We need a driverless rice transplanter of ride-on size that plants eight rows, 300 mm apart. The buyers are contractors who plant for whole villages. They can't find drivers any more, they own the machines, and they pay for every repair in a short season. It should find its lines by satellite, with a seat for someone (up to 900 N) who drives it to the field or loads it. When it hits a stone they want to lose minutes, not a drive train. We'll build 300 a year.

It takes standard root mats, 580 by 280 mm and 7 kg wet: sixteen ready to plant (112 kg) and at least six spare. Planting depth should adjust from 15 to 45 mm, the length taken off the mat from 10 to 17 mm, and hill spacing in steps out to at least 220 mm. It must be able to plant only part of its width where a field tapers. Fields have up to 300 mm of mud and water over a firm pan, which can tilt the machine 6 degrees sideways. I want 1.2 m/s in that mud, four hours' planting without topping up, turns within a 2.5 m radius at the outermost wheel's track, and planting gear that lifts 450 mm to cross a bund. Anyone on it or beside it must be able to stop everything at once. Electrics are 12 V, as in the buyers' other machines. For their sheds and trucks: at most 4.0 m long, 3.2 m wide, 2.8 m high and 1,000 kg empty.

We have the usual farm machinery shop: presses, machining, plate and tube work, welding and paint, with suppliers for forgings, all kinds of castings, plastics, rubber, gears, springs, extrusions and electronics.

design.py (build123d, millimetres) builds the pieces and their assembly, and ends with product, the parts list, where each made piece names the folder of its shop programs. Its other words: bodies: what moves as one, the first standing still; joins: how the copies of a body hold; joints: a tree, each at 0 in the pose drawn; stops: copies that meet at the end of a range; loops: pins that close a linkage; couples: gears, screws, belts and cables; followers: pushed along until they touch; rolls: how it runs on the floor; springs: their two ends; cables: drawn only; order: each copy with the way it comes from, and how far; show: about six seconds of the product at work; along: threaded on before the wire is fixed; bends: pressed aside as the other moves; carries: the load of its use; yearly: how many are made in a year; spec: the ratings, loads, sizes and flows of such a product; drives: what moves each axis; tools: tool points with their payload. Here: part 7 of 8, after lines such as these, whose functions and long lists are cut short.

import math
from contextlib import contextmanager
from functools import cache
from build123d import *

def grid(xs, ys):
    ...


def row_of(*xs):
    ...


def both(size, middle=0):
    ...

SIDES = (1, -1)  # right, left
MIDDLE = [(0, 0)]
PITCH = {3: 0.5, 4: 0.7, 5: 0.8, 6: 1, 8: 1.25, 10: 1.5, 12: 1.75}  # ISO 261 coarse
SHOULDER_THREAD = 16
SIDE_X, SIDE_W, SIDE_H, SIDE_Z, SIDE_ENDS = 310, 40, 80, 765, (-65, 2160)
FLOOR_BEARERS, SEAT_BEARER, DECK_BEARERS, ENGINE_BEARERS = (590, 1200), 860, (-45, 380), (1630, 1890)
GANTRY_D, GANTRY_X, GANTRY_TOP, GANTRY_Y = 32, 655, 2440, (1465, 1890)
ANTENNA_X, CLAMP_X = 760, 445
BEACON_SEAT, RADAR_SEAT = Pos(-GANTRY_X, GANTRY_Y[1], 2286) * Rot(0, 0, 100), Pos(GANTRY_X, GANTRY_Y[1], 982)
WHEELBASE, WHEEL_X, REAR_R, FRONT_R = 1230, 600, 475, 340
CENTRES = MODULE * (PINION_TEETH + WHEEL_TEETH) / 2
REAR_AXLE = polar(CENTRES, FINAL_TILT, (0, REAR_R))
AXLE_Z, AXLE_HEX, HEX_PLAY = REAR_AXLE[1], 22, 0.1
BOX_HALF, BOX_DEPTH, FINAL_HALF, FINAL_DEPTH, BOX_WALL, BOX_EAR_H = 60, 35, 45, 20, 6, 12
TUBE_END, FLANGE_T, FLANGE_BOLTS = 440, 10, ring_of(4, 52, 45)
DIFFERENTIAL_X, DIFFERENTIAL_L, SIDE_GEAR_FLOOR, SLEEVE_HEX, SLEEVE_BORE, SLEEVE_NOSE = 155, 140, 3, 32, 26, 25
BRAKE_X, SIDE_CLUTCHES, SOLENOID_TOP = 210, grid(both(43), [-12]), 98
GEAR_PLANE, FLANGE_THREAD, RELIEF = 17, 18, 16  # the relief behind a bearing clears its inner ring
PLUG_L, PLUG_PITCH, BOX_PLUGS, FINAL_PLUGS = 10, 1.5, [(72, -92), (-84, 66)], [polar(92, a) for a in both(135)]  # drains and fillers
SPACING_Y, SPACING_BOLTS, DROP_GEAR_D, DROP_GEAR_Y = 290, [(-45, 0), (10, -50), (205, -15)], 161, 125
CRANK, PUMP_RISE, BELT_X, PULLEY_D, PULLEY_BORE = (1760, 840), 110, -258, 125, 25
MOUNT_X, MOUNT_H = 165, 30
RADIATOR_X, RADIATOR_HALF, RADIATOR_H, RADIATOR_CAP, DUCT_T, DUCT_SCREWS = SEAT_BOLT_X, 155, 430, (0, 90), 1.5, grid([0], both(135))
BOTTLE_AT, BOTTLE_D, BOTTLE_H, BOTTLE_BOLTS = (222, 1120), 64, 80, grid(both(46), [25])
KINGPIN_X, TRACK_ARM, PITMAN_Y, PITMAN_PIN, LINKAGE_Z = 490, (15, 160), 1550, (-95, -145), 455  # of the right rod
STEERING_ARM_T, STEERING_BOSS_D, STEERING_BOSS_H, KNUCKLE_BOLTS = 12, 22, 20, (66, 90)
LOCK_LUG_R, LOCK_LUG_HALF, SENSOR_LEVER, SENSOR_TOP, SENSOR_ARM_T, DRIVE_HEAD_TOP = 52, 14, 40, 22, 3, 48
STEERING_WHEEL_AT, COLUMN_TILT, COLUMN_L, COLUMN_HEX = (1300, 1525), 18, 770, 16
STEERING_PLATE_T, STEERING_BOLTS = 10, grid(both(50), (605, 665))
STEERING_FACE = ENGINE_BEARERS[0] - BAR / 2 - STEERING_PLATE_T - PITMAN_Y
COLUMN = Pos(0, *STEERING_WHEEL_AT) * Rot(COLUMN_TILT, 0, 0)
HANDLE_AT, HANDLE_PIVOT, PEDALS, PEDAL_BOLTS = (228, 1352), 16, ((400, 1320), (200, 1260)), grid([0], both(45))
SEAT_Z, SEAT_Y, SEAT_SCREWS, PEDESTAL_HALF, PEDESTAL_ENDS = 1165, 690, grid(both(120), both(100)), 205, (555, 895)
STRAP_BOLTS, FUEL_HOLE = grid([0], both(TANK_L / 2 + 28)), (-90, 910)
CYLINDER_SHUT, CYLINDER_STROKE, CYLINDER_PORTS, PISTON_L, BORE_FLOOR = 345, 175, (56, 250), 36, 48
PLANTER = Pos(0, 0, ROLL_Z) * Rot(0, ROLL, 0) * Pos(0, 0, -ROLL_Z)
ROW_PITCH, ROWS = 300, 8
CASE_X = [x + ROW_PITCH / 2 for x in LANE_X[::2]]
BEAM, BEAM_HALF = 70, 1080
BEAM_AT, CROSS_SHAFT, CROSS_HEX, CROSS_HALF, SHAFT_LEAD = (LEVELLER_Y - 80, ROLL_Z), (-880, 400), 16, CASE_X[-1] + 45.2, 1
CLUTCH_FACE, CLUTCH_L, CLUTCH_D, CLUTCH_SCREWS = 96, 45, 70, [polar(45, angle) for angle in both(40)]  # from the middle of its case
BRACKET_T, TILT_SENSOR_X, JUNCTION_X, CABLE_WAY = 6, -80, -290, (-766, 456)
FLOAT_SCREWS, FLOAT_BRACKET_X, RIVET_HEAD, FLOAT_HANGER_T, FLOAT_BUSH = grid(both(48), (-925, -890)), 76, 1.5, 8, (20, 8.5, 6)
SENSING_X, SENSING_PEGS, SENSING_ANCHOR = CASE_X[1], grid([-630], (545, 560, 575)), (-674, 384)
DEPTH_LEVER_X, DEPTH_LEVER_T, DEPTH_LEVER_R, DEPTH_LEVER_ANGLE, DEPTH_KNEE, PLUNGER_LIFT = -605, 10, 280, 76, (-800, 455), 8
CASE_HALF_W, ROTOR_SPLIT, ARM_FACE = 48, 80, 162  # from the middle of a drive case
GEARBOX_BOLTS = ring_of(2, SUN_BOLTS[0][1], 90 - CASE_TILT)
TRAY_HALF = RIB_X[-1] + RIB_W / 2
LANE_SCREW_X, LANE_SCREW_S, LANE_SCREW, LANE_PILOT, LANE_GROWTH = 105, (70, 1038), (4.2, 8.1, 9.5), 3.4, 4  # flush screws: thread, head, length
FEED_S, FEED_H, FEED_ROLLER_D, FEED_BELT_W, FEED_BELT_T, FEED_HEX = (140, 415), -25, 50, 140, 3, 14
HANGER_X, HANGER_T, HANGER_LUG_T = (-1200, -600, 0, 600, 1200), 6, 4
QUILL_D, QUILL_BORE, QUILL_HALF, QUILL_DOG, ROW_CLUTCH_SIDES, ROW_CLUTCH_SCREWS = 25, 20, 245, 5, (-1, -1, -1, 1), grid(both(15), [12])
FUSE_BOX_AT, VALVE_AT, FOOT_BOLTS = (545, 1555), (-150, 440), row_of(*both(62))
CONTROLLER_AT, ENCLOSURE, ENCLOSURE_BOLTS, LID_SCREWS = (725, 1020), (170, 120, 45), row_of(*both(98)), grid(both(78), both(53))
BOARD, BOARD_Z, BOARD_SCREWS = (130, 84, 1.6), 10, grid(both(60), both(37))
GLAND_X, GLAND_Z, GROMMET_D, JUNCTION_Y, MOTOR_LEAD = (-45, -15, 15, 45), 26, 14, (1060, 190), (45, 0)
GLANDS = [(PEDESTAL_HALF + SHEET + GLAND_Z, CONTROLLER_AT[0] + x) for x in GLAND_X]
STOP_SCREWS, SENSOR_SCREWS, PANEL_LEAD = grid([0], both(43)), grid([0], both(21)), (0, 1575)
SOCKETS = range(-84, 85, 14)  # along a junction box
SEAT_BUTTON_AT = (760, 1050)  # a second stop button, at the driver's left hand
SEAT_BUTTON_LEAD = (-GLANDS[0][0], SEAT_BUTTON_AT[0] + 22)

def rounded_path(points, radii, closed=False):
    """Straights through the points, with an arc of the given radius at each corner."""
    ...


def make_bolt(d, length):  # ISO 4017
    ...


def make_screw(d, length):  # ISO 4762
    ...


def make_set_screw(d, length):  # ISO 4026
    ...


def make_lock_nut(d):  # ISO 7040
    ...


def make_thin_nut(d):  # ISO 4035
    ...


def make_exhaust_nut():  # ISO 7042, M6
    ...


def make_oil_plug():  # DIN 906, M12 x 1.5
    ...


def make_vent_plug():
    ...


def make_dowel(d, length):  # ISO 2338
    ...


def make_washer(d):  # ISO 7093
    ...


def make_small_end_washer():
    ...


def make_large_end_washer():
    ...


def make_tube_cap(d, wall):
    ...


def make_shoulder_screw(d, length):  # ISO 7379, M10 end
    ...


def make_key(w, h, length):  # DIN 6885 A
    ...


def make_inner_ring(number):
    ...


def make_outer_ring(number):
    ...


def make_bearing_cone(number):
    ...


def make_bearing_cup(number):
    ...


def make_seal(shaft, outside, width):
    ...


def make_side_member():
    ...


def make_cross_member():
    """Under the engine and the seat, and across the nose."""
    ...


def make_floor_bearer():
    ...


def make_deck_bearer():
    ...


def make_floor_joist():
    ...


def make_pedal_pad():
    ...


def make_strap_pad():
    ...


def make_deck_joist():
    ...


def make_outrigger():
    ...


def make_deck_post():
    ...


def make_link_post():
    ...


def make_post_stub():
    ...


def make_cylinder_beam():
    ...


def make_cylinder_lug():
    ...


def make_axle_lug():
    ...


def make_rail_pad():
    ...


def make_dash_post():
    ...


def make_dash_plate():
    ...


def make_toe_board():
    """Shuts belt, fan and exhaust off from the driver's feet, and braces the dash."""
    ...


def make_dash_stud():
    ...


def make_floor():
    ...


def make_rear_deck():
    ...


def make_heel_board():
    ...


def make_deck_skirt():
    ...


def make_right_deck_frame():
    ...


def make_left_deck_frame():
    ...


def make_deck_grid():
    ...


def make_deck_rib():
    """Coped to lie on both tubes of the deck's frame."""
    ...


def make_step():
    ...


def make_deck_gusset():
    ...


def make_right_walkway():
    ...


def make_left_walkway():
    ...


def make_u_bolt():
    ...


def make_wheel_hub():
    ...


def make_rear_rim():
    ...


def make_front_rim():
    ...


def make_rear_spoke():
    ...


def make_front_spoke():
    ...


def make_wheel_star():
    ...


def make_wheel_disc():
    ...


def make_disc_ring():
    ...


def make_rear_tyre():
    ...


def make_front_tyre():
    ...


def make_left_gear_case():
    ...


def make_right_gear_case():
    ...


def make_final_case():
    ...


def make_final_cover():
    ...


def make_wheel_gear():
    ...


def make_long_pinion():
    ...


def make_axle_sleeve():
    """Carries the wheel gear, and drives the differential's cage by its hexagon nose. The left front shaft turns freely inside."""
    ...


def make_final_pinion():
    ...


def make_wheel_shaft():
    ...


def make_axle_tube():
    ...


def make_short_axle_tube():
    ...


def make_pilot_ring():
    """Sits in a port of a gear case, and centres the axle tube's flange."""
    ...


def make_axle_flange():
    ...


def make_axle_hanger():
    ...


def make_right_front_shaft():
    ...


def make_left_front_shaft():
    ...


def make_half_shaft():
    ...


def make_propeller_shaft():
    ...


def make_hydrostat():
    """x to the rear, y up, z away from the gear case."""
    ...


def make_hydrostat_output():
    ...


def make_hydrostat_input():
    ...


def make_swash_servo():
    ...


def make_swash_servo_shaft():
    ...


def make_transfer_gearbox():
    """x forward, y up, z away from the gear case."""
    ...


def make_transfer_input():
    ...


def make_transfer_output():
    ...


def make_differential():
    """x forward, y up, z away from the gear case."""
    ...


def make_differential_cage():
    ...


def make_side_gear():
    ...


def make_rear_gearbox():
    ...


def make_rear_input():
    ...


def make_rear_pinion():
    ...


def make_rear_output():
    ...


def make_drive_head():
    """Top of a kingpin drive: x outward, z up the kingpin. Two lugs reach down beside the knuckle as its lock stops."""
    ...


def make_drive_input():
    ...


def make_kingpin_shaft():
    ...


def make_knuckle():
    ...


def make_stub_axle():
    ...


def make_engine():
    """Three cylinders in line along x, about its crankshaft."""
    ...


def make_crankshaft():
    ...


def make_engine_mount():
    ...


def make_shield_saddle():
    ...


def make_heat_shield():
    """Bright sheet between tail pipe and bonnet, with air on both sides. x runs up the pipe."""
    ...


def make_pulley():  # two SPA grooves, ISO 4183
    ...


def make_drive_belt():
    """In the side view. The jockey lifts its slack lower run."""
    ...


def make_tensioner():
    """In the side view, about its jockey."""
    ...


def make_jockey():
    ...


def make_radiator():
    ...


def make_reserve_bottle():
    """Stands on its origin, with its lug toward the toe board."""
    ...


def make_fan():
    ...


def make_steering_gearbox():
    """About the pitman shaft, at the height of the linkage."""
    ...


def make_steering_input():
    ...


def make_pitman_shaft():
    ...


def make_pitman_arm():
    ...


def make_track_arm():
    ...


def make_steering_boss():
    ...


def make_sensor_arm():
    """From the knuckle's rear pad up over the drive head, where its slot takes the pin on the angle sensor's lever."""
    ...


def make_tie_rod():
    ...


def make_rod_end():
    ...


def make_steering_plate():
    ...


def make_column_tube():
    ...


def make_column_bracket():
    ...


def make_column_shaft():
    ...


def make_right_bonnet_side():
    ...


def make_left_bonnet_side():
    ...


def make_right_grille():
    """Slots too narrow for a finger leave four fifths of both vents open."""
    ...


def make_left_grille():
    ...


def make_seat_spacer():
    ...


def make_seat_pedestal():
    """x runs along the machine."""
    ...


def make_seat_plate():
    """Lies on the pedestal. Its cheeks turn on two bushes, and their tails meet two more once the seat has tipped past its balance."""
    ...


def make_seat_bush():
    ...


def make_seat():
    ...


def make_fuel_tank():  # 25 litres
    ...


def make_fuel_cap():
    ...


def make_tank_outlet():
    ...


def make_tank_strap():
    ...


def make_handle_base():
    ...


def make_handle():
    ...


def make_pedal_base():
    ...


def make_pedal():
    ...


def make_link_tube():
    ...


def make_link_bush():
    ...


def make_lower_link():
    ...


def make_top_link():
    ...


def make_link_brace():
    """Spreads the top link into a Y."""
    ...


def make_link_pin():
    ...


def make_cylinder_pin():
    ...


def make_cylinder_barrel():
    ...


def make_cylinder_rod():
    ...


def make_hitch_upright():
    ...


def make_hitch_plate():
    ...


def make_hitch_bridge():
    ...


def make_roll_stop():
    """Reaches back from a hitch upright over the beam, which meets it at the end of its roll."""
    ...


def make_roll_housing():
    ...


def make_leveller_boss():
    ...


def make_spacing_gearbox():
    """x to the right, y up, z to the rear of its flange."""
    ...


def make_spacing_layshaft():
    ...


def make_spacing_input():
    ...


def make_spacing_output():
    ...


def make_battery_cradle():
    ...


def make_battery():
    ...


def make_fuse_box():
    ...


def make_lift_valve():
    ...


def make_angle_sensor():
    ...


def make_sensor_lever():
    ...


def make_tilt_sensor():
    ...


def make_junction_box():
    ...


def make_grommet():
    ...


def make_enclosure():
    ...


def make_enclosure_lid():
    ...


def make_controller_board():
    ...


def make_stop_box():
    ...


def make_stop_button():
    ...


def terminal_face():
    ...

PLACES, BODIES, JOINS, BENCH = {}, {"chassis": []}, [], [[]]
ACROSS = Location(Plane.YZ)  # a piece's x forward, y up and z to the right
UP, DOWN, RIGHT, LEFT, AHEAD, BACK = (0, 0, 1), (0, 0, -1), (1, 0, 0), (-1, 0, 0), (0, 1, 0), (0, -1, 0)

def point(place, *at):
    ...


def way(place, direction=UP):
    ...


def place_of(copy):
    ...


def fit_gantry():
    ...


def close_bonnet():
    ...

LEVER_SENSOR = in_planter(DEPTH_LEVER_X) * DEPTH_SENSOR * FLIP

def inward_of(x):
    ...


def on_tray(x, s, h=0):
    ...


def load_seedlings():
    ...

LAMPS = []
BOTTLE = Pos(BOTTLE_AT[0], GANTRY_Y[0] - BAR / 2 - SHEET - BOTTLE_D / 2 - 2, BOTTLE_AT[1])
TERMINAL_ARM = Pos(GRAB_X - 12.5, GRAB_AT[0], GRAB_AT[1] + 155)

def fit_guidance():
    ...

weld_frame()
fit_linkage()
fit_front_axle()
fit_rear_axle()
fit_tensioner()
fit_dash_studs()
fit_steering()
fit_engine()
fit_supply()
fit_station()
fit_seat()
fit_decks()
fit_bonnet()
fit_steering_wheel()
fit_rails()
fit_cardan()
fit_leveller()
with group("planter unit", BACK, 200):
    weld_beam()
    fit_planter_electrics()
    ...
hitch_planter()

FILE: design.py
fit_gantry()
fit_guidance()
close_bonnet()
load_seedlings()


# ---------------------------------------------------------------- list of pieces
PIECES = {}
STEEL, STRONG_STEEL = "mild steel S235", "structural steel S355"
WHITE, DARK, RED, ZINC = "white paint", "#262b33 paint", "#c8281e paint", "zinc steel"


def made(material, finish, *names, **words):
    PIECES.update({name: {"folder": name.lower().replace(" ", "_"), "material": material, "finish": finish, **words} for name in names})


def bought(name, what, finish, grams, *threads, material="steel", **words):
    PIECES[name] = {"bought": what, "finish": finish, "material": material, "grams": grams, **({"threads": sum(threads, [])} if threads else {}), **words}


def sold_as(what, finish, **parts):
    """The parts of one unit: grams, or (grams, threads...)."""
    for name, entry in parts.items():
        bought(name.replace("_", " "), what, finish, *(entry if isinstance(entry, tuple) else (entry,)))


def tapped(d, spots, z0, z1, on=Plane.XY, male=False):
    return [{"male": male, "d": d, "pitch": PITCH[d], "from": point(Location(on), *at, z0), "to": point(Location(on), *at, z1)} for at in spots]


made(STRONG_STEEL, ZINC, "Small end washer", "Large end washer")
STANDARDS = {"Bolt": "ISO4017", "Screw": "ISO4762", "Set screw": "ISO4026", "Tapping screw": "TAPPING", "Lock nut": "ISO7040", "Thin nut": "ISO4035",
             "Dowel": "ISO2338", "Inner ring": "BEARING", "Outer ring": "BEARING"}
for piece_name in PLACES:
    family, _, size = piece_name.rpartition(" ")
    if size == "6007":
        bought(piece_name, "deep groove ball bearing 6007, 35 x 62 x 14", "steel", 78)
    elif family in STANDARDS and size[-1].isdigit():
        PIECES[piece_name] = {"bought": f"{STANDARDS[family]} {size}"}
    elif family == "Washer":
        bought(piece_name, f"large washer ISO 7093 {size}", ZINC, {"M6": 3, "M8": 6}[size])
    elif family == "Tube cap":
        bought(piece_name, f"ribbed insert for tube {size}", "white plastic", 4, material="LDPE")
    elif family == "Key":
        bought(piece_name, f"parallel key DIN 6885{'-3' * size.startswith('8x5')} A {size}", "steel", round(0.0072 * math.prod(map(float, size.split("x"))), 1))
    elif family == "Shoulder screw":
        shoulder = float(size.partition("x")[2])
        bought(piece_name, f"shoulder screw ISO 7379 {size}, M10", "blackened steel", 22 + shoulder, tapped(10, MIDDLE, -shoulder, -shoulder - SHOULDER_THREAD, male=True))
    elif family == "Seal":
        bought(piece_name, f"double-lip seal {size}", "black rubber", round(int(size.partition("x")[0]) ** 2 / 70), material="rubber NBR")
made(STEEL, DARK, "Cross member", "Deck post", "Cylinder lug", "Axle lug", "Outrigger", "Floor joist", "Deck joist", "Dash post", "Dash plate", "Toe board",
     "Centre pole", "Marker arm", "Marker socket")
made(STRONG_STEEL, DARK, "Side member", "Link post", "Post stub", "Cylinder beam")
made(STRONG_STEEL, WHITE, "Shelf arm", "Rail pad", "Rear rail", "Front hoop")
made(STEEL, WHITE, "Floor bearer", "Deck skirt", "Deck bearer", "Heel board", "Right deck frame", "Left deck frame", "Deck grid", "Deck rib", "Step", "Deck gusset", "Right walkway",
     "Left walkway", "Rear hoop", "Hoop tie", "Gantry hoop", "Grab rail", "Rail gusset", "Shelf gusset", "Rail plug", "Gantry plug",
     "Antenna bar", "Leg bracket")
made(STEEL, "#d9c24a paint", "Marker rod")
made(STEEL, ZINC, "Dash stud", "Antenna spacer")
made("HDPE", "#eceae4 plastic", "Floor", "Rear deck")
made("PP", "#c8382e plastic", "Shelf")
bought("U bolt", "U-bolt M6 for 32 mm tube", "blackened steel", 38, tapped(6, row_of(*both(GANTRY_D / 2 + 3)), -55, -25, Plane.XZ, male=True))
bought("Pole tip", "push-on sight cap for 16 mm rod", "#f0c83c plastic", 25, material="PVC")
MUD = "#7c7468 paint"
made(STRONG_STEEL, MUD, "Wheel hub", "Rear spoke", "Front spoke")
made(STEEL, MUD, "Rear rim", "Front rim", "Wheel star", "Wheel disc", "Disc ring")
made("rubber NR", "#57534c rubber", "Rear tyre", "Front tyre")
made("aluminium A356", "aluminium", "Left gear case", "Right gear case", "Final case", "Final cover")
made("alloy steel 42CrMo4", "steel", "Wheel gear", "Long pinion", "Final pinion", "Axle sleeve", "Wheel shaft")  # all 42CrMo4 bar comes quenched and tempered
made("alloy steel 42CrMo4", ZINC, "Right front shaft", "Left front shaft", "Half shaft", "Propeller shaft")
made("steel C45", ZINC, "Tie rod", "Column shaft")
made(STRONG_STEEL, DARK, "Axle tube", "Short axle tube", "Axle flange", "Axle hanger", "Track arm", "Steering boss")
made(STEEL, ZINC, "Pilot ring", "Roll spacer")
made(STEEL, DARK, "Pitman arm", "Sensor arm", "Column tube")
made(STEEL, DARK, "Steering plate", "Column bracket", "Pedal pad", "Strap pad")
made("stainless steel 430", "stainless steel", "Heat shield", "Shield saddle")
bought("Exhaust nut", "all-metal lock nut ISO 7042 M6", ZINC, 3, tapped(6, MIDDLE, 0, 6))
CASE_GREY = "#3a414c paint"
sold_as("diesel engine, 3 cylinders, 784 cc, 14.7 kW at 3600 rpm, with starter, 40 A alternator, electronic governor 12 V 30 W, CAN, and energise-to-run stop solenoid", CASE_GREY, Engine=76500, Crankshaft=7500)
sold_as("hydrostatic gearbox 1.25:1 at full swash, 21 cc, 15 kW, with sump, filter and 6 cc lift pump", CASE_GREY, Hydrostat_output=2300, Hydrostat_input=2000,
        Hydrostat=(11500, tapped(6, grid(both(45, PUMP_RISE - 20), [113]), 62, 46, Plane.YZ)))
sold_as("rotary servo actuator 12 V 40 W, 20 N m, CAN, IP67", "black plastic", Swash_servo=1300, Swash_servo_shaft=60)
sold_as("bevel differential gearbox 250 N m, hollow input, with solenoid lock 12 V 18 W", CASE_GREY, Differential_cage=2700, Side_gear=300,
        Differential=(4600, tapped(10, FLANGE_BOLTS, DIFFERENTIAL_L, DIFFERENTIAL_L - FLANGE_THREAD)))
sold_as("bevel gearbox 1.5:1 with spring-applied wet brake 80 N m, released by a coil 12 V 36 W", CASE_GREY, Transfer_gearbox=7800, Transfer_input=1250, Transfer_output=900)
sold_as("rear axle bevel gearbox 3.5:1 with two spring-closed side clutches, each opened by a solenoid 12 V 18 W", CASE_GREY, Rear_input=2200, Rear_pinion=2200, Rear_output=560,
        Rear_gearbox=(11500, *(tapped(10, FLANGE_BOLTS, s * BOX_HALF, s * (BOX_HALF - 18), Plane.YZ) for s in SIDES), tapped(10, SPACING_BOLTS, REAR_AXLE[0] - SPACING_Y, REAR_AXLE[0] - SPACING_Y + 18, Plane.XZ)))
sold_as("steerable kingpin bevel gearbox 3.75:1 with lock stops", CASE_GREY, Drive_input=380, Kingpin_shaft=680,
        Drive_head=(4200, tapped(10, FLANGE_BOLTS, TUBE_END - KINGPIN_X, TUBE_END - KINGPIN_X + 18, Plane.YZ),
                    tapped(5, [at[::-1] for at in SENSOR_SCREWS], DRIVE_HEAD_TOP, DRIVE_HEAD_TOP - 12)),
        Knuckle=(6000, tapped(10, [(0, s * y) for s in SIDES for y in KNUCKLE_BOLTS], LINKAGE_Z - AXLE_Z, LINKAGE_Z - AXLE_Z - 20)), Stub_axle=(1150, tapped(12, MIDDLE, 134, 110)))
sold_as("hydraulically assisted steering gearbox 15:1", CASE_GREY, Steering_input=400, Pitman_shaft=(1700, tapped(12, MIDDLE, 1, 25)),
        Steering_gearbox=(7500, tapped(10, [(x, z - LINKAGE_Z) for x, z in STEERING_BOLTS], -STEERING_FACE, 18 - STEERING_FACE, Plane.XZ),
                          tapped(8, [(0, 52 - COLUMN_L)], 28, 20, Plane(Pos(0, -PITMAN_Y, -LINKAGE_Z) * COLUMN * ACROSS))))
sold_as("hollow-shaft steering torque motor 12 V 80 W, 7 N m, with encoder and driver, CAN, IP65", "black plastic", Steering_rotor=(1200, tapped(8, [(0, -74)], -17, -8, Plane.XZ)),
        Steering_motor=(3200, tapped(8, [(0, -153)], 28, 20, Plane.YZ)))
sold_as("taper roller bearing 32007, 35 x 62 x 18", "steel", Bearing_cone=150, Bearing_cup=75)
sold_as("taper roller bearing 32009, 45 x 75 x 20", "steel", Roll_cone=230, Roll_cup=110)
PLUG_THREAD = [{**thread, "pitch": PLUG_PITCH} for thread in tapped(12, MIDDLE, 0, -PLUG_L, male=True)]
bought("Oil plug", "taper screw plug DIN 906 M12 x 1.5", ZINC, 7, PLUG_THREAD)
bought("Vent plug", "filler plug with breather, taper thread M12 x 1.5", ZINC, 18, PLUG_THREAD)
bought("Rod end", "rod end ISO 12240-4, 12 mm, male M12", ZINC, 90, tapped(12, MIDDLE, 22, 54, Plane.YZ, male=True))
bought("Steering wheel", "steering wheel 380 mm, three spokes", "#7f8fa8 plastic", 1400, material="PP")
bought("Engine mount", "rubber bobbin mount 40 x 30, M10 both ends", "black rubber", 90, tapped(10, MIDDLE, 0, 12), tapped(10, MIDDLE, MOUNT_H, MOUNT_H - 12))
bought("Pulley", "V-pulley SPA 125, two grooves, with taper clamping bush 25 and keyway", "blackened steel", 1900, material="cast iron")
sold_as("spring belt tensioner, 125 mm arm, with flat 160 mm jockey", "aluminium", Tensioner=850, Jockey=900)
bought("Drive belt", "cogged V-belt XPA 2000, 12 kW on these pulleys", "black rubber", 220, material="rubber CR")
bought("Reserve bottle", "coolant reserve bottle 0.15 l with vented cap", "#cfdde6 plastic", 60, material="PP")
bought("Radiator", "radiator 300 x 370 with shrouded fan motor 12 V 80 W", "black paint", 6500, tapped(8, grid([0], [y - CRANK[0] for y in ENGINE_BEARERS]), 0, 18),
       tapped(5, DUCT_SCREWS, RADIATOR_H, RADIATOR_H - 11), material="aluminium")
bought("Fan", PIECES["Radiator"]["bought"], "black plastic", 190, material="PA6-GF30")
made("ASA", "white plastic", "Hood", "Bonnet lid", "Instrument pod")
bought("Lid knob", "star knob DIN 6336, 32 mm, with stud M6 x 10", "black plastic", 14, tapped(6, MIDDLE, 0, -10, male=True), material="PA6")
made("ABS", "white plastic", "Right bonnet side", "Left bonnet side")
made("steel DC01", "#39465a paint", "Right grille", "Left grille")
made(STEEL, DARK, "Seat pedestal", "Seat plate", "Tank strap", "Bonnet stay", "Radiator duct")
made(STEEL, ZINC, "Seat spacer", "Seat bush")
made("HDPE", "black plastic", "Fuel tank")
bought("Fuel cap", "vented screw cap 50 mm with gasket", "black plastic", 40, material="PA6")
bought("Tank outlet", "barbed tank outlet with NBR bush for a 10 mm hole and strainer", "black rubber", 6, material="rubber NBR")
bought("Seat", "pan seat, vinyl on foam, M8 on 240 x 200", "#22344e plastic", 7000, tapped(8, SEAT_SCREWS, 0, 18), material="PP")
bought("Instrument panel", "instrument cluster 12 V 3 W with warning lamps and key switch, CAN", "#39457a plastic", 550, material="ABS")
sold_as("electric control lever with friction hold, 5 V Hall sensor", "#d8cf5a plastic", Handle_base=180, Handle=120)
sold_as("electronic floor pedal with return spring, 5 V Hall sensor", "#e8964a plastic", Pedal_base=350, Pedal=260)
made(STRONG_STEEL, DARK, "Link tube", "Lower link", "Top link", "Link brace", "Hitch upright", "Hitch plate", "Hitch bridge", "Roll housing", "Roll spindle", "Leveller boss")
made("steel C45", ZINC, "Link pin", "Cylinder pin")
bought("Link bush", "sintered bronze bush 20 x 25 x 25", "bronze", 30, material="sintered bronze")
sold_as("hydraulic cylinder 50/30 x 175, eye ends for 20 mm pins, 180 bar", "black paint", Cylinder_barrel=3200, Cylinder_rod=2100)
sold_as("self-locking electric linear actuator 12 V 120 W, 3000 N at 14 mm/s, holds 8000 N, stroke 100, IP66", "aluminium", Leveller=2300, Leveller_rod=400)
made(STRONG_STEEL, DARK, "Roll stop", "Roll post")
made(STRONG_STEEL, ZINC, "Spring head", "Spring block")
made("stainless steel 304", "stainless steel", "Spring rod")
made("acetal (POM)", "black plastic", "Spring seat")
made("spring steel", DARK, "Roll spring")
sold_as("six-step spacing gearbox with electric planting clutch 12 V 30 W and torque limiter", CASE_GREY, Spacing_gearbox=7500, Spacing_input=600, Spacing_layshaft=490, Spacing_output=1400)
sold_as("telescopic cardan shaft 250 N m, 22 mm hexagon", "black paint", Cardan_cross=110, Cardan_tube=1700, Cardan_slider=1600,
        Cardan_yoke=(400, tapped(8, [(0, 64)], -19, -11, Plane.XZ)))
made(STEEL, DARK, "Planter beam", "Case bracket", "Clutch bracket", "Screw stand", "Float hanger", "Float bracket", "Rail bracket", "Nose lug", "Nose bracket",
     "Sensing bracket", "Sensor fork")
made(STRONG_STEEL, DARK, "Depth pipe", "Float arm", "Depth lever", "Depth quadrant")
sold_as("index plunger with spring, M12, 8 mm pin", ZINC, Plunger_body=(25, tapped(12, MIDDLE, 0, -DEPTH_LEVER_T, male=True)), Plunger_pin=28)
made("stainless steel 304", "stainless steel", "Float bush", "Case shim", "Sensing spring", "Bite shaft", "Bite lever", "Bite cam")
made(STEEL, ZINC, "Beam spacer")
made(STEEL, WHITE, "Side guard", "Case guard")
made("aluminium A356", "#3c5272 paint", "Drive case")
made("steel C45", "steel", "Drive sleeve", "Rotor shaft", "Feed shaft")
made("alloy steel 42CrMo4", "steel", "Clutch sleeve")
made("spring steel", "steel", "Tension leaf", flexible=True)
made("alloy steel 42CrMo4", "blackened steel", "Cross shaft")
sold_as("single-position tooth clutch, spring-closed, slips at 45 N m, opened by a coil 12 V 18 W, IP67", ZINC, Unit_clutch=850, Clutch_hub=90, Clutch_quill=170)
made("HDPE", "#dfe0e6 plastic", "Float")
bought("Screw bush", "sintered bronze bush 16 x 20 x 10", "bronze", 8, material="sintered bronze")
bought("Rivet nut", "sealed closed-end knurled rivet nut M6, flat head, sheet 3-5.5", ZINC, 7, tapped(6, MIDDLE, RIVET_HEAD, -19))
bought("Sprocket", "sprocket 08B-1, 13 teeth, bore 25 with keyway", "steel", 220)
bought("Clutch sprocket", "sprocket 08B-1, 13 teeth, 1 inch hexagon bore", "steel", 210)
bought("Chain", "roller chain 08B-1, 61 links, one of them cranked", "blackened steel", 540)
sold_as("bevel gearbox 1:1 with hollow hexagon output, 160 N m", "aluminium", Planter_input=600, Planter_layshaft=320, Planter_output=600,
        Planter_gearbox=(4200, *(tapped(8, GEARBOX_BOLTS, s * CASE_HALF_W, s * (CASE_HALF_W - 14)) for s in SIDES)))
sold_as("self-reversing lead screw 24 x 28, stroke 280, with follower nut", "steel", Shuttle_screw=2100, Shuttle_nut=(450, tapped(8, grid([0], both(14)), -32, -17, Plane.XZ)))
made("aluminium A380", "aluminium", "Rotor back", "Rotor cover", "Left arm", "Right arm")
made("aluminium 5052-H32", "aluminium", "Arm lid")
made("case-hardening steel 16MnCr5", "steel", "Rotor gear", "Sun gear", "Idler half", "Left cam", "Right cam", "Push lever")
made("steel C45", "steel", "Idler pin", "Planet sleeve", "Lever pin")
made("steel C45", ZINC, "Sun flange")
made("stainless steel 420", "stainless steel", "Claw", "Push rod")
made("stainless steel 304", "stainless steel", "Push fork")
made("phosphor bronze", "bronze", "Rod bush")
bought("Dog screw", "set screw with dog point ISO 4028 M6 x 10", "blackened steel", 1.5, tapped(6, MIDDLE, 0, -7, male=True))
bought("Spring pin", "slotted spring pin ISO 8752 3 x 16", "blackened steel", 0.5, material="spring steel")
made("spring steel", "steel", "Cocked spring", "Released spring", "Scissor spring")
bought("Lever buffer", "push-in rubber buffer 8 x 4.5 for a 4 mm hole, 60 Shore A", "black rubber", 0.4, material="rubber NBR")
made("PP", "#efe6dc plastic", "Lane")
made("PP", "#d4606c plastic", "Lane extension")
made("aluminium 6063-T6", RED, "Tray rib", "Outer rib", "Tray rail")
made("aluminium 6063-T6", "aluminium", "Feed roller", "Roller quill", "Short spacer", "Handle rod", "Guide rail")
made("aluminium 5052-H32", RED, "Tray cheek", "Feed hanger", "Hanger lug", "Feed stop", "Tray driver")
made(STEEL, DARK, "Stay handle")
made("aluminium 5052-H32", "aluminium", "Rail lip", "Rail yoke", "Idle hanger")
made("acetal (POM)", "white plastic", "Slide shoe", "Floating shoe", "Feed bush", "Quill bush")
made(STEEL, DARK, "Rail block", "Rail arm", "Tray stand", "Stand web")
made("stainless steel 304", "stainless steel", "Feed spring", "Feed setter")
made(STRONG_STEEL, "#d5d8dc paint", "Stay bar", "Lamp stalk")
made(STEEL, "#d5d8dc paint", "Stay arm", "Stay lug", "Stay latch", "Stay strap", "Stay post", "Stay rod", "Tine", "Sight wire")
made("steel C45", ZINC, "Feed lever", "Feed cam")
bought("Feed belt", "studded rubber feed belt 140 x 3 x 680", "black rubber", 330, material="rubber EPDM")  # stretched 4% on its rollers
bought("Limiter", "compression limiter for M8, 10.5 x 20", ZINC, 4.7)
bought("Spring peg", "grooved pin with neck DIN 1469 6 x 16", ZINC, 3)
bought("Long peg", "grooved pin with neck DIN 1469 6 x 25", ZINC, 5)
bought("Feed clutch", "one-way roller clutch 25 x 16 with 14 mm hexagon hub", "steel", 45)
sold_as("wrap-spring clutch 8 N m with 14 mm hexagon hub, opened by a coil 12 V 5 W, IP67", ZINC, Row_clutch_hub=40, Row_clutch_dog=25,
        Row_clutch=(130, tapped(4, ROW_CLUTCH_SCREWS, HANGER_T / 2, HANGER_T / 2 + 12)))
bought("Lane screw", "countersunk tapping screw ISO 7050 ST4.2 x 9.5", "stainless steel", 0.9,
       [{"male": True, "d": LANE_SCREW[0], "pitch": -1.4, "from": [0, 0, -2], "to": [0, 0, -LANE_SCREW[2]]}])
for mat, grams in (("Full lane", 10500), ("Part lane", 8000), ("Spare mat", 7000)):
    bought(mat, f"rice seedlings on 280 mm root mat, {mat.lower()}", "#5a9a28 plastic", grams, material="foam", prop=True)
made(STEEL, "#27364c paint", "Battery cradle")
made("FR4", "green plastic", "Controller board")
bought("Battery", "lead-acid starter battery 12 V 45 Ah with hold-down feet", "#27405f plastic", 12500, material="PP")
bought("Fuse box", "sealed fuse and relay box 12 V 100 A, with 70 A stop contactor", "#27364c plastic", 900, material="PA6")
bought("Lift valve", "open-centre proportional solenoid lift valve 4/3, 0.3 to 6 l/min, with load check and 160 bar relief, 12 V 24 W", "blackened steel", 1100)
sold_as("angle sensor with 40 mm lever, Hall, 5 V, IP67", "black plastic", Angle_sensor=60, Sensor_lever=18)
bought("Tilt sensor", "inclination sensor 12 V, CAN, IP67", "black plastic", 90, material="PA6")
bought("Junction box", "junction box with thirteen keyed round sockets, separate drive and logic rails, 12 V 30 A, IP67", "black plastic", 230, material="PA6")
bought("Output box", "CAN output box with thirteen keyed round sockets, ten outputs of 3 A, a 15 A bridge and a 5 V sensor input, 12 V 25 A, IP67", "black plastic", 250, material="PA6")
bought("Grommet", "long-neck grommet for a 14 mm hole", "black rubber", 2, material="rubber EPDM")
bought("Enclosure", "flanged aluminium enclosure 170 x 120 x 45, IP67, with four M16 glands", "aluminium", 520,
       tapped(4, LID_SCREWS, ENCLOSURE[2], ENCLOSURE[2] - 16), tapped(3, BOARD_SCREWS, BOARD_Z, 2), material="aluminium")
bought("Enclosure lid", "gasketed lid for enclosure 170 x 120", "aluminium", 160, material="aluminium")
bought("Antenna", "RTK satellite antenna 152 mm, 5 V, TNC, 5/8-11 mount", "white plastic", 420,
       [{"male": False, "d": 15.875, "pitch": 2.309, "from": [0, 0, 0], "to": [0, 0, 22]}], material="ASA")

bought("Antenna bolt", "hexagon bolt 5/8-11 x 1 1/2", ZINC, 90, [{"male": True, "d": 15.875, "pitch": 2.309, "from": [0, 0, 0], "to": [0, 0, -38]}])
bought("Radar", "obstacle radar 77 GHz, 12 V 3 W, CAN, IP67", "#1c2a44 plastic", 400, tapped(6, row_of(*both(40)), 0, 16), material="PBT-GF30")
sold_as("amber LED beacon 12 V 10 W", "white plastic", Beacon_base=(300, tapped(6, row_of(*both(40)), 0, 16)), Beacon_lens=120)
sold_as("guidance terminal 8 inch with RTK receiver and 4G modem, 12 V 15 W, on ball arm", "#2a3850 plastic", Terminal=1300, Terminal_arm=(550, tapped(8, MIDDLE, 0, -23, Plane.YZ)))
sold_as("emergency stop station, 2 NC, 40 mm mushroom, IP66", "#f2d878 plastic", Stop_box=170, Stop_button=30)
sold_as("LED work lamp 12 V 18 W with clamp for 12 mm stalk", "#3a4660 plastic", Work_lamp=380, Lamp_lens=30)
for piece_name, colour in (("Beacon lens", "#f2622a"), ("Stop button", "#e2502a"), ("Lamp lens", "#c4cce6")):
    PIECES[piece_name]["finish"] = colour + " plastic"


# ---------------------------------------------------------------- cables and hoses
CABLES = []


def run_of(d, body, corners, frame=Location()):
    """Points and directions along straights through the corners, bent at a little over three diameters."""
    path = rounded_path([point(frame, *c) for c in corners], [3.3 * d] * len(corners))
    edges = path.order_edges()
    return [[body, point(Pos(edge @ t)), way(Location(), edge % t)] for edge, t in [(edge, 0) for edge in edges] + [(edges[-1], 1)]]


def cable(d, *corners, body="chassis", frame=Location(), then=()):
    CABLES.append({"d": d, "finish": "black rubber", "through": run_of(d, body, corners, frame) + list(then)})


def from_port(junction, k, x):
    """Out of a socket of a junction box on the frame, as far as x."""
    y = JUNCTION_Y[junction] + SOCKETS[k]
    return (SIDE_X - SIDE_W / 2 - 30, y, SIDE_Z), (x, y, SIDE_Z)


def down_from_port(junction, k, x, z):
    socket_at, knee = from_port(junction, k, x)
    return socket_at, knee, (*knee[:2], z)


def from_gland(k, z):
    """From a socket of the board, through its gland, down to z."""
    return (*GLANDS[k], CONTROLLER_AT[1] - BOARD[1] / 2 + 12), (*GLANDS[k], z)


def from_beam(k, z):
    return [(JUNCTION_X + SOCKETS[k], BEAM_AT[0], level) for level in (BEAM_AT[1] + BEAM / 2 + 30, z)]


def to_terminal(*at):
    return [point(TERMINAL_ARM * terminal_face(), *at, back) for back in (-70, 0)]


def lay_supply():
    cable(8, (505, 1651.5, 826), (505, 1570, 826), (505, 1570, 797.5))  # battery plus to the fuse box
    cable(9, (496.5, 1820, 824), (385, 1820, 824), (385, 1820, 657), (60, 1820, 657), (60, 1820, 690))  # battery minus to the engine
    cable(9, (496.5, 1660, 824), (368, 1660, 824), (368, 1660, 642), (368, 1965, 642), (-70, 1965, 642), (-70, 1965, 890), (-70, 1928, 890))  # starter
    cable(6, (495, 1585, 672), (350, 1585, 672), (350, 1980, 672), (80, 1980, 672), (80, 1980, 950), (80, 1945, 950))  # alternator
    cable(5, (495, 1575, 700), (195, 1575, 700), (195, 1575, 965), (195, 1625, 965))  # fan
    cable(4, (495, 1560, 700), (150, 1560, 700), (150, 1560, 975), (30, 1560, 975), (30, 1648, 975))  # stop solenoid
    cable(5, (495, 1545, 700), (135, 1545, 700), (135, 1545, 995), (-75, 1545, 995), (-75, 1648, 995))  # governor
    cable(9, *from_gland(3, 700), (270, 900, 700), (270, 1530, 700), (495, 1530, 700))  # controller
    cable(10, *down_from_port(0, 2, 205, 680), (205, 1512, 680), (495, 1512, 680))  # front junction: drive rail and earth of 4 mm2, and logic rail
    cable(10, *down_from_port(1, 11, 200, 655), (275, 260, 655), (275, 1530, 655), (495, 1530, 655))  # rear junction, likewise
    cable(6, (*SEAT_BUTTON_LEAD, SEAT_BUTTON_AT[1] - 35), (*SEAT_BUTTON_LEAD, 716), (SEAT_BUTTON_LEAD[0], 830, 716), (282, 830, 716), (282, 1515, 716),
          (495, 1515, 716))  # both contacts of the stop button at the seat
    cable(4, (595, 1555, 780), (645, 1555, 780), (645, 1855, 780), (645, 1855, 900), (683, 1855, 1020), (683, 1890, 1020), (698, 1890, 1020))  # radar
    x, y, z = point(BEACON_SEAT, 95, 0, 30)
    cable(4, (495, 1598, 672), (400, 1598, 672), (400, 1915, 672), (-340, 1915, 672), (-360, 1935, 825), (-610, 1935, 825), (-610, 1935, 900), (-GANTRY_X, 1910, 980),
          (-GANTRY_X, 1910, 2180), (-600, y, 2260), (-600, y, z), (x + 52, y, z))  # beacon
    cable(6, *from_gland(0, 705), (GLANDS[0][0], 305, 705), (GLANDS[0][0], 305, 972), (1036, 305, 972), (1036, 305, 1350), (1058, 305, 1420),
          (1058, 279, 1420))  # both contacts of the stop button on the right rail
    half = [(1058, 211, 1420), (1058, 185, 1420), (1036, 185, 1350), (1036, 185, 972)]
    cable(6, *half, *((-x, y, z) for x, y, z in half[::-1]))  # and on to the one on the left rail


def lay_front_harness():
    cable(8, *from_gland(2, SIDE_Z), (175, GLANDS[2][1], SIDE_Z), *from_port(0, 0, 175)[::-1])
    cable(6, *from_port(0, 1, 60), (60, 880, SIDE_Z), (-173, 880, SIDE_Z), (-173, 880, 689))  # swash servo
    cable(5, *down_from_port(0, 3, 228, 662), (BRAKE_X, WHEELBASE - CENTRES, 662), (BRAKE_X, WHEELBASE - CENTRES, AXLE_Z + 76))  # brake
    cable(5, *down_from_port(0, 4, DIFFERENTIAL_X, 700), (DIFFERENTIAL_X, WHEELBASE, 700), (DIFFERENTIAL_X, WHEELBASE, AXLE_Z + SOLENOID_TOP))  # differential lock
    cable(4, *down_from_port(0, 5, 242, 628), (242, 1375, 628), (385, 1375, 628), (KINGPIN_X, 1270, 628), (KINGPIN_X, WHEELBASE + 13, 628))  # kingpin sensor
    cable(6, *from_port(0, 7, 150), (150, 1520, SIDE_Z), (150, 1520, 1100), (*PANEL_LEAD, 1100), (*PANEL_LEAD, 1453))  # instrument panel
    cable(4, *from_port(0, 8, 165), (165, 1500, SIDE_Z), (165, 1500, 1262), (217, 1440, 1262), (217, 1367, 1262))  # handles
    cable(4, (212, 1352, 1252), (-212, 1352, 1252))
    cable(8, *from_port(0, 9, 180), (180, 1473, SIDE_Z), (180, 1473, 900), point(COLUMN, *MOTOR_LEAD, -540), point(COLUMN, *MOTOR_LEAD, -140))  # steering motor
    cable(4, *from_port(0, 10, PEDALS[1][0]), (*PEDALS[1], SIDE_Z), (*PEDALS[1], 875))  # pedals
    cable(4, *from_port(0, 11, 218), (218, PEDALS[0][1], SIDE_Z), (218, PEDALS[0][1], 825), (*PEDALS[0], 825), (*PEDALS[0], 875))
    cable(6, *from_port(0, 12, 236), (236, 1515, SIDE_Z), (236, 1515, 825), (GANTRY_X, 1515, 825), (GANTRY_X, 1485, 900), (GANTRY_X, 1485, 1510), (520, 1485, 1510), *to_terminal(70, -40))
    for s, x in zip(SIDES, (635, 629)):
        cable(5, (s * (ANTENNA_X - 18), 1890, 2481), (x - 12, 1890, 2481), (x - 12, 1848, 2481), (x - 12, 1848, 2380), (x, 1890, 2310), (x, 1890, 1712), (x, 1495, 1712),
              (520, 1495, 1712), *to_terminal(-60, 30 + 10 * s))  # antennas


def lay_rear_harness():
    cable(8, *from_gland(1, 685), (215, 600, 685), *down_from_port(1, 12, 215, 685)[::-1])
    cable(5, *from_port(1, 9, VALVE_AT[0]), (VALVE_AT[0], 232, 822), (VALVE_AT[0], 370, 822))  # lift valve
    cable(5, *from_port(1, 8, 0), (0, 218, 704))  # planting clutch
    for k, (x, y) in enumerate(SIDE_CLUTCHES):
        cable(4, *from_port(1, k, x), (x, REAR_AXLE[0] + y, SIDE_Z), (x, REAR_AXLE[0] + y, AXLE_Z + SOLENOID_TOP))
    cable(9, *from_port(1, 2, -80), (-80, 40, SIDE_Z), (-80, -10, 735),
          then=[["hitch", [-80, -560, 560], BACK], *run_of(9, "planter", [(-170, -690, 560), *from_beam(7, 560)[::-1]], PLANTER)])  # to the planter
    cable(4, *from_port(1, 3, -100), (-100, 40, SIDE_Z), (-100, -10, 715), then=run_of(4, "lift", [(60, 0, 10), (20, 0, 10)], place_of("Tilt sensor-1")))  # lift angle
    inside = SENSING_X - FLOAT_BRACKET_X + 12
    cable(4, *from_beam(1, 490), (inside, -785, 490), (inside, -785, 425), body="planter", frame=PLANTER,
          then=run_of(4, "depth lever", [(inside, -825, 385), (inside, -850, 350), (inside + 2, -900, 350), (inside + 10, -920, 361), (inside + 10, -941, 361)], PLANTER))  # float sensor
    cable(4, *from_beam(5, 510), (-400, -705, 510), (-400, -684, 480), (-630, -684, 480), body="planter", frame=PLANTER,
          then=run_of(4, "depth lever", [(50, 0, 12), (20, 0, 12)], LEVER_SENSOR))  # depth sensor
    cable(4, *from_beam(12, 525), (TILT_SENSOR_X, BEAM_AT[0], 525), (TILT_SENSOR_X, BEAM_AT[0], 455), body="planter", frame=PLANTER)
    cable(7, *from_beam(8, 500), (-225, -655, 590), (-225, -655, 700), body="planter", frame=PLANTER,
          then=run_of(6, "leveller", [(-40, 130, 0), (45, 130, 0), (45, 72, 0)], place_of("Leveller-1")))
    for case, k, z in zip(CASE_X, (0, 11, 10, 9), (446, 500, *both(2.5, CABLE_WAY[1]))):
        x, (socket_at, knee) = case + inward_of(case) * (CLUTCH_FACE + 30), from_beam(k, 500)
        behind_beam = [(knee[0], CABLE_WAY[0], 500), *[(knee[0], CABLE_WAY[0], z)] * (z < 500), (x, CABLE_WAY[0], z)]
        round_depth_lever = [(knee[0], -686, 500), (knee[0], -686, z), (-690, -686, z), (-690, -780, z), (x, -780, z)]
        cable(4, socket_at, knee, *(behind_beam if k else round_depth_lever), (x, -822, z), (x, -822, CROSS_SHAFT[1]), (x, CROSS_SHAFT[0] + CLUTCH_D / 2, CROSS_SHAFT[1]),
              body="planter", frame=PLANTER)  # unit clutches
    coils = [x + s * (ROW_PITCH - 20) for x, s in zip(CASE_X, ROW_CLUTCH_SIDES)]
    down_the_rib = [(-480, 590, -48), (coils[1], 590, -48), (coils[1], 260, -48), (coils[1], 200, FEED_H), (coils[1], FEED_S[0] + 21.2, FEED_H)]
    cable(6, *from_beam(4, 530), (-360, -660, 590), (-360, -640, 660), body="planter", frame=PLANTER,
          then=run_of(6, "tray", [point(on_tray(*at)) for at in down_the_rib]))  # row clutches: five cores to the second, and on from coil to coil
    for left, right in zip(coils, coils[1:]):
        link = [(left + 4, FEED_S[0] - 21), (left + 4, 96), (right - 4, 96), (right - 4, FEED_S[0] - 21)]
        cable(4, *(point(on_tray(x, s, -19)) for x, s in link), body="tray")
    for s, k, lamp in zip(SIDES, (3, 2), LAMPS):
        under = [point(on_tray(x, 620 + 10 * s, h)) for x, h in ((-340 + 180 * s, -40), (-340 + 300 * s, -17), (s * (TRAY_HALF + 45), -17))]
        cable(5, *from_beam(k, 500), (-340 + 7 * s, -640, 580), (-340 + 7 * s, -620, 660), body="planter", frame=PLANTER,
              then=run_of(5, "tray", [*under, point(lamp, 0, -34 * s, -50), point(lamp, 0, -34 * s, 20)]))  # work lamps


def lay_hoses():
    cable(12, (-90, 1013, 685), (-90, 1400, 685), (-120, 1565, 685), (-68, 1565, 685))  # lift pump to the steering gearbox
    cable(12, (-68, 1530, 650), (-180, 1530, 650), (-180, 1250, 650), (-180, 1100, 785), (-180, 560, 785), (-180, 510, 822), (-180, 459, 822))  # on to the lift valve
    cable(12, (-120, 459, 822), (-120, 510, 822), (-120, 560, 780), (-90, 975, 780), (-90, 975, 717))  # return
    for x, port in zip((-120, -180), CYLINDER_PORTS):
        _, y, z = point(place_of("Cylinder barrel-1"), port, 0, 0)
        cable(12, (x, 421, 822), (x, y - x - 42, 822), then=[["cylinder", [-42, y, z], RIGHT]])
    cable(9, (FUEL_HOLE[0], 862, 915), (*FUEL_HOLE, 915), (*FUEL_HOLE, 797), (-70, 1100, 797), (-90, 1560, 797), (-50, 1570, 975), (-50, 1648, 975))  # fuel
    for x, z in ((125, 1140), (130, 740)):
        cable(25, (x, CRANK[0], z), (RADIATOR_X - 24, CRANK[0], z))  # coolant
    neck = point(place_of("Radiator-1"), 0, RADIATOR_CAP[1] - 18, RADIATOR_H + 15)
    cable(7, *(point(BOTTLE, 0, y, BOTTLE_H + z) for y, z in ((0, 0), (0, 26), (180, 26))), (neck[0], neck[1] - 70, neck[2]), neck)  # overflow


lay_supply()
lay_front_harness()
lay_rear_harness()
lay_hoses()


def copies(name, part):
    return [place * part for place in PLACES[name]]


if __name__ == "__main__":
    assembly = Compound(children=[
        *copies("Side member", make_side_member()),  # Side member
        *copies("Cross member", make_cross_member()),  # Cross member
        *copies("Cylinder beam", make_cylinder_beam()),  # Cylinder beam
        *copies("Cylinder lug", make_cylinder_lug()),  # Cylinder lug
        *copies("Floor bearer", make_floor_bearer()),  # Floor bearer
        *copies("Deck post", make_deck_post()),  # Deck post
        *copies("Post stub", make_post_stub()),  # Post stub
        *copies("Link post", make_link_post()),  # Link post
        *copies("Deck bearer", make_deck_bearer()),  # Deck bearer
        *copies("Floor joist", make_floor_joist()),  # Floor joist
        *copies("Deck joist", make_deck_joist()),  # Deck joist
        *copies("Pedal pad", make_pedal_pad()),  # Pedal pad
        *copies("Strap pad", make_strap_pad()),  # Strap pad
        *copies("Axle lug", make_axle_lug()),  # Axle lug
        *copies("Outrigger", make_outrigger()),  # Outrigger
        *copies("Rail pad", make_rail_pad()),  # Rail pad
        *copies("Deck gusset", make_deck_gusset()),  # Deck gusset
        *copies("Deck skirt", make_deck_skirt()),  # Deck skirt
        *copies("Steering plate", make_steering_plate()),  # Steering plate
        *copies("Dash post", make_dash_post()),  # Dash post
        *copies("Dash plate", make_dash_plate()),  # Dash plate
        *copies("Toe board", make_toe_board()),  # Toe board
        *copies("Column bracket", make_column_bracket()),  # Column bracket
        *copies("Link tube", make_link_tube()),  # Link tube
        *copies("Lower link", make_lower_link()),  # Lower link
        *copies("Link bush", make_link_bush()),  # Link bush
        *copies("Link pin", make_link_pin()),  # Link pin
        *copies("Small end washer", make_small_end_washer()),  # Small end washer
        *copies("Bolt M8x16", make_bolt(8, 16)),  # Bolt M8x16
        *copies("Tilt sensor", make_tilt_sensor()),  # Tilt sensor
        *copies("Screw M5x10", make_screw(5, 10)),  # Screw M5x10
        *copies("Top link", make_top_link()),  # Top link
        *copies("Link brace", make_link_brace()),  # Link brace
        *copies("Cylinder barrel", make_cylinder_barrel()),  # Cylinder barrel
        *copies("Cylinder rod", make_cylinder_rod()),  # Cylinder rod
        *copies("Cylinder pin", make_cylinder_pin()),  # Cylinder pin
        *copies("Hitch upright", make_hitch_upright()),  # Hitch upright
        *copies("Hitch plate", make_hitch_plate()),  # Hitch plate
        *copies("Hitch bridge", make_hitch_bridge()),  # Hitch bridge
        *copies("Leveller boss", make_leveller_boss()),  # Leveller boss
        *copies("Roll housing", make_roll_housing()),  # Roll housing
        *copies("Roll stop", make_roll_stop()),  # Roll stop
        *copies("Roll cup", make_bearing_cup(32009)),  # Roll cup
        *copies("Roll cone", make_bearing_cone(32009)),  # Roll cone
        *copies("Seal 52x75x7", make_seal(52, 75, 7)),  # Seal 52x75x7
        *copies("Bearing cup", make_bearing_cup(32007)),  # Bearing cup
        *copies("Bearing cone", make_bearing_cone(32007)),  # Bearing cone
        *copies("Seal 45x62x7", make_seal(45, 62, 7)),  # Seal 45x62x7
        *copies("Left gear case", make_left_gear_case()),  # Left gear case
        *copies("Dowel 6x20", make_dowel(6, 20)),  # Dowel 6x20
        *copies("Pilot ring", make_pilot_ring()),  # Pilot ring
        *copies("Outer ring 6007", make_outer_ring(6007)),  # Outer ring 6007
        *copies("Inner ring 6007", make_inner_ring(6007)),  # Inner ring 6007
        *copies("Long pinion", make_long_pinion()),  # Long pinion
        *copies("Key 12x8x28", make_key(12, 8, 28)),  # Key 12x8x28
        *copies("Wheel gear", make_wheel_gear()),  # Wheel gear
        *copies("Axle sleeve", make_axle_sleeve()),  # Axle sleeve
        *copies("Right gear case", make_right_gear_case()),  # Right gear case
        *copies("Screw M8x25", make_screw(8, 25)),  # Screw M8x25
        *copies("Oil plug", make_oil_plug()),  # Oil plug
        *copies("Vent plug", make_vent_plug()),  # Vent plug
        *copies("Hydrostat", make_hydrostat()),  # Hydrostat
        *copies("Hydrostat output", make_hydrostat_output()),  # Hydrostat output
        *copies("Hydrostat input", make_hydrostat_input()),  # Hydrostat input
        *copies("Bolt M10x25", make_bolt(10, 25)),  # Bolt M10x25
        *copies("Key 8x7x22", make_key(8, 7, 22)),  # Key 8x7x22
        *copies("Pulley", make_pulley()),  # Pulley
        *copies("Differential", make_differential()),  # Differential
        *copies("Differential cage", make_differential_cage()),  # Differential cage
        *copies("Side gear", make_side_gear()),  # Side gear
        *copies("Right front shaft", make_right_front_shaft()),  # Right front shaft
        *copies("Left front shaft", make_left_front_shaft()),  # Left front shaft
        *copies("Short axle tube", make_short_axle_tube()),  # Short axle tube
        *copies("Axle hanger", make_axle_hanger()),  # Axle hanger
        *copies("Axle flange", make_axle_flange()),  # Axle flange
        *copies("Drive head", make_drive_head()),  # Drive head
        *copies("Drive input", make_drive_input()),  # Drive input
        *copies("Kingpin shaft", make_kingpin_shaft()),  # Kingpin shaft
        *copies("Knuckle", make_knuckle()),  # Knuckle
        *copies("Stub axle", make_stub_axle()),  # Stub axle
        *copies("Axle tube", make_axle_tube()),  # Axle tube
        *copies("Swash servo", make_swash_servo()),  # Swash servo
        *copies("Swash servo shaft", make_swash_servo_shaft()),  # Swash servo shaft
        *copies("Bolt M6x16", make_bolt(6, 16)),  # Bolt M6x16
        *copies("Transfer gearbox", make_transfer_gearbox()),  # Transfer gearbox
        *copies("Transfer input", make_transfer_input()),  # Transfer input
        *copies("Transfer output", make_transfer_output()),  # Transfer output
        *copies("Angle sensor", make_angle_sensor()),  # Angle sensor

        *copies("Sensor lever", make_sensor_lever()),  # Sensor lever
        *copies("Sensor arm", make_sensor_arm()),  # Sensor arm
        *copies("Bolt M10x20", make_bolt(10, 20)),  # Bolt M10x20
        *copies("Bolt M12x25", make_bolt(12, 25)),  # Bolt M12x25
        *copies("Rear gearbox", make_rear_gearbox()),  # Rear gearbox
        *copies("Rear input", make_rear_input()),  # Rear input
        *copies("Rear pinion", make_rear_pinion()),  # Rear pinion
        *copies("Rear output", make_rear_output()),  # Rear output
        *copies("Spacing gearbox", make_spacing_gearbox()),  # Spacing gearbox
        *copies("Spacing input", make_spacing_input()),  # Spacing input
        *copies("Spacing layshaft", make_spacing_layshaft()),  # Spacing layshaft
        *copies("Spacing output", make_spacing_output()),  # Spacing output
        *copies("Propeller shaft", make_propeller_shaft()),  # Propeller shaft
        *copies("Half shaft", make_half_shaft()),  # Half shaft
        *copies("Final case", make_final_case()),  # Final case
        *copies("Final pinion", make_final_pinion()),  # Final pinion
        *copies("Wheel shaft", make_wheel_shaft()),  # Wheel shaft
        *copies("Final cover", make_final_cover()),  # Final cover
        *copies("Seal 35x52x7", make_seal(35, 52, 7)),  # Seal 35x52x7
        *copies("Wheel hub", make_wheel_hub()),  # Wheel hub
        *copies("Wheel star", make_wheel_star()),  # Wheel star
        *copies("Rear spoke", make_rear_spoke()),  # Rear spoke
        *copies("Rear rim", make_rear_rim()),  # Rear rim
        *copies("Rear tyre", make_rear_tyre()),  # Rear tyre
        *copies("Large end washer", make_large_end_washer()),  # Large end washer
        *copies("Tensioner", make_tensioner()),  # Tensioner
        *copies("Jockey", make_jockey()),  # Jockey
        *copies("Bolt M12x55", make_bolt(12, 55)),  # Bolt M12x55
        *copies("Dash stud", make_dash_stud()),  # Dash stud
        *copies("Steering gearbox", make_steering_gearbox()),  # Steering gearbox
        *copies("Steering input", make_steering_input()),  # Steering input
        *copies("Pitman shaft", make_pitman_shaft()),  # Pitman shaft
        *copies("Pitman arm", make_pitman_arm()),  # Pitman arm
        *copies("Steering boss", make_steering_boss()),  # Steering boss
        *copies("Track arm", make_track_arm()),  # Track arm
        *copies("Tie rod", make_tie_rod()),  # Tie rod
        *copies("Thin nut M12", make_thin_nut(12)),  # Thin nut M12
        *copies("Rod end", make_rod_end()),  # Rod end
        *copies("Shoulder screw 12x16", make_shoulder_screw(12, 16)),  # Shoulder screw 12x16
        *copies("Wheel disc", make_wheel_disc()),  # Wheel disc
        *copies("Disc ring", make_disc_ring()),  # Disc ring
        *copies("Front spoke", make_front_spoke()),  # Front spoke
        *copies("Front rim", make_front_rim()),  # Front rim
        *copies("Front tyre", make_front_tyre()),  # Front tyre
        *copies("Column shaft", make_column_shaft()),  # Column shaft
        *copies("Column tube", make_column_tube()),  # Column tube
        *copies("Set screw M8x8", make_set_screw(8, 8)),  # Set screw M8x8
        *copies("Engine mount", make_engine_mount()),  # Engine mount
        *copies("Bolt M10x50", make_bolt(10, 50)),  # Bolt M10x50
        *copies("Engine", make_engine()),  # Engine
        *copies("Crankshaft", make_crankshaft()),  # Crankshaft
        *copies("Shield saddle", make_shield_saddle()),  # Shield saddle
        *copies("U bolt", make_u_bolt()),  # U bolt
        *copies("Heat shield", make_heat_shield()),  # Heat shield
        *copies("Exhaust nut", make_exhaust_nut()),  # Exhaust nut
        *copies("Drive belt", make_drive_belt()),  # Drive belt
        *copies("Radiator", make_radiator()),  # Radiator
        *copies("Fan", make_fan()),  # Fan
        *copies("Bolt M8x55", make_bolt(8, 55)),  # Bolt M8x55
        *copies("Reserve bottle", make_reserve_bottle()),  # Reserve bottle
        *copies("Lock nut M6", make_lock_nut(6)),  # Lock nut M6
        *copies("Battery cradle", make_battery_cradle()),  # Battery cradle
        *copies("Battery", make_battery()),  # Battery
        *copies("Fuse box", make_fuse_box()),  # Fuse box
        *copies("Lock nut M8", make_lock_nut(8)),  # Lock nut M8
        *copies("Lift valve", make_lift_valve()),  # Lift valve
        *copies("Bolt M6x100", make_bolt(6, 100)),  # Bolt M6x100
        *copies("Junction box", make_junction_box()),  # Junction box
        *copies("Floor", make_floor()),  # Floor
        *copies("Seat bush", make_seat_bush()),  # Seat bush
        *copies("Fuel tank", make_fuel_tank()),  # Fuel tank
        *copies("Fuel cap", make_fuel_cap()),  # Fuel cap
        *copies("Tank outlet", make_tank_outlet()),  # Tank outlet
        *copies("Tank strap", make_tank_strap()),  # Tank strap
        *copies("Pedal base", make_pedal_base()),  # Pedal base
        *copies("Pedal", make_pedal()),  # Pedal
        *copies("Bolt M6x20", make_bolt(6, 20)),  # Bolt M6x20
        *copies("Washer M8", make_washer(8)),  # Washer M8
        *copies("Seat spacer", make_seat_spacer()),  # Seat spacer
        *copies("Seat pedestal", make_seat_pedestal()),  # Seat pedestal
        *copies("Enclosure", make_enclosure()),  # Enclosure
        *copies("Controller board", make_controller_board()),  # Controller board
        *copies("Screw M3x8", make_screw(3, 8)),  # Screw M3x8
        *copies("Enclosure lid", make_enclosure_lid()),  # Enclosure lid
        *copies("Screw M4x16", make_screw(4, 16)),  # Screw M4x16
        *copies("Stop box", make_stop_box()),  # Stop box
        *copies("Stop button", make_stop_button()),  # Stop button
        *copies("Screw M5x16", make_screw(5, 16)),  # Screw M5x16
        *copies("Lock nut M5", make_lock_nut(5)),  # Lock nut M5
        *copies("Bolt M8x20", make_bolt(8, 20)),  # Bolt M8x20
        *copies("Bolt M8x90", make_bolt(8, 90)),  # Bolt M8x90
        *copies("Grommet", make_grommet()),  # Grommet
        *copies("Seat plate", make_seat_plate()),  # Seat plate
        *copies("Seat", make_seat()),  # Seat
        *copies("Heel board", make_heel_board()),  # Heel board
        *copies("Rear deck", make_rear_deck()),  # Rear deck
        *copies("Right deck frame", make_right_deck_frame()),  # Right deck frame
        *copies("Step", make_step()),  # Step
        *copies("Deck rib", make_deck_rib()),  # Deck rib
        *copies("Deck grid", make_deck_grid()),  # Deck grid
        *copies("Tube cap 28x2.5", make_tube_cap(28, 2.5)),  # Tube cap 28x2.5
        *copies("Right walkway", make_right_walkway()),  # Right walkway
        *copies("Left deck frame", make_left_deck_frame()),  # Left deck frame
        *copies("Left walkway", make_left_walkway()),  # Left walkway
        *copies("Handle base", make_handle_base()),  # Handle base
        *copies("Handle", make_handle()),  # Handle
        *copies("Right bonnet side", make_right_bonnet_side()),  # Right bonnet side
        *copies("Right grille", make_right_grille()),  # Right grille
        *copies("Left bonnet side", make_left_bonnet_side()),  # Left bonnet side
        *copies("Left grille", make_left_grille()),  # Left grille
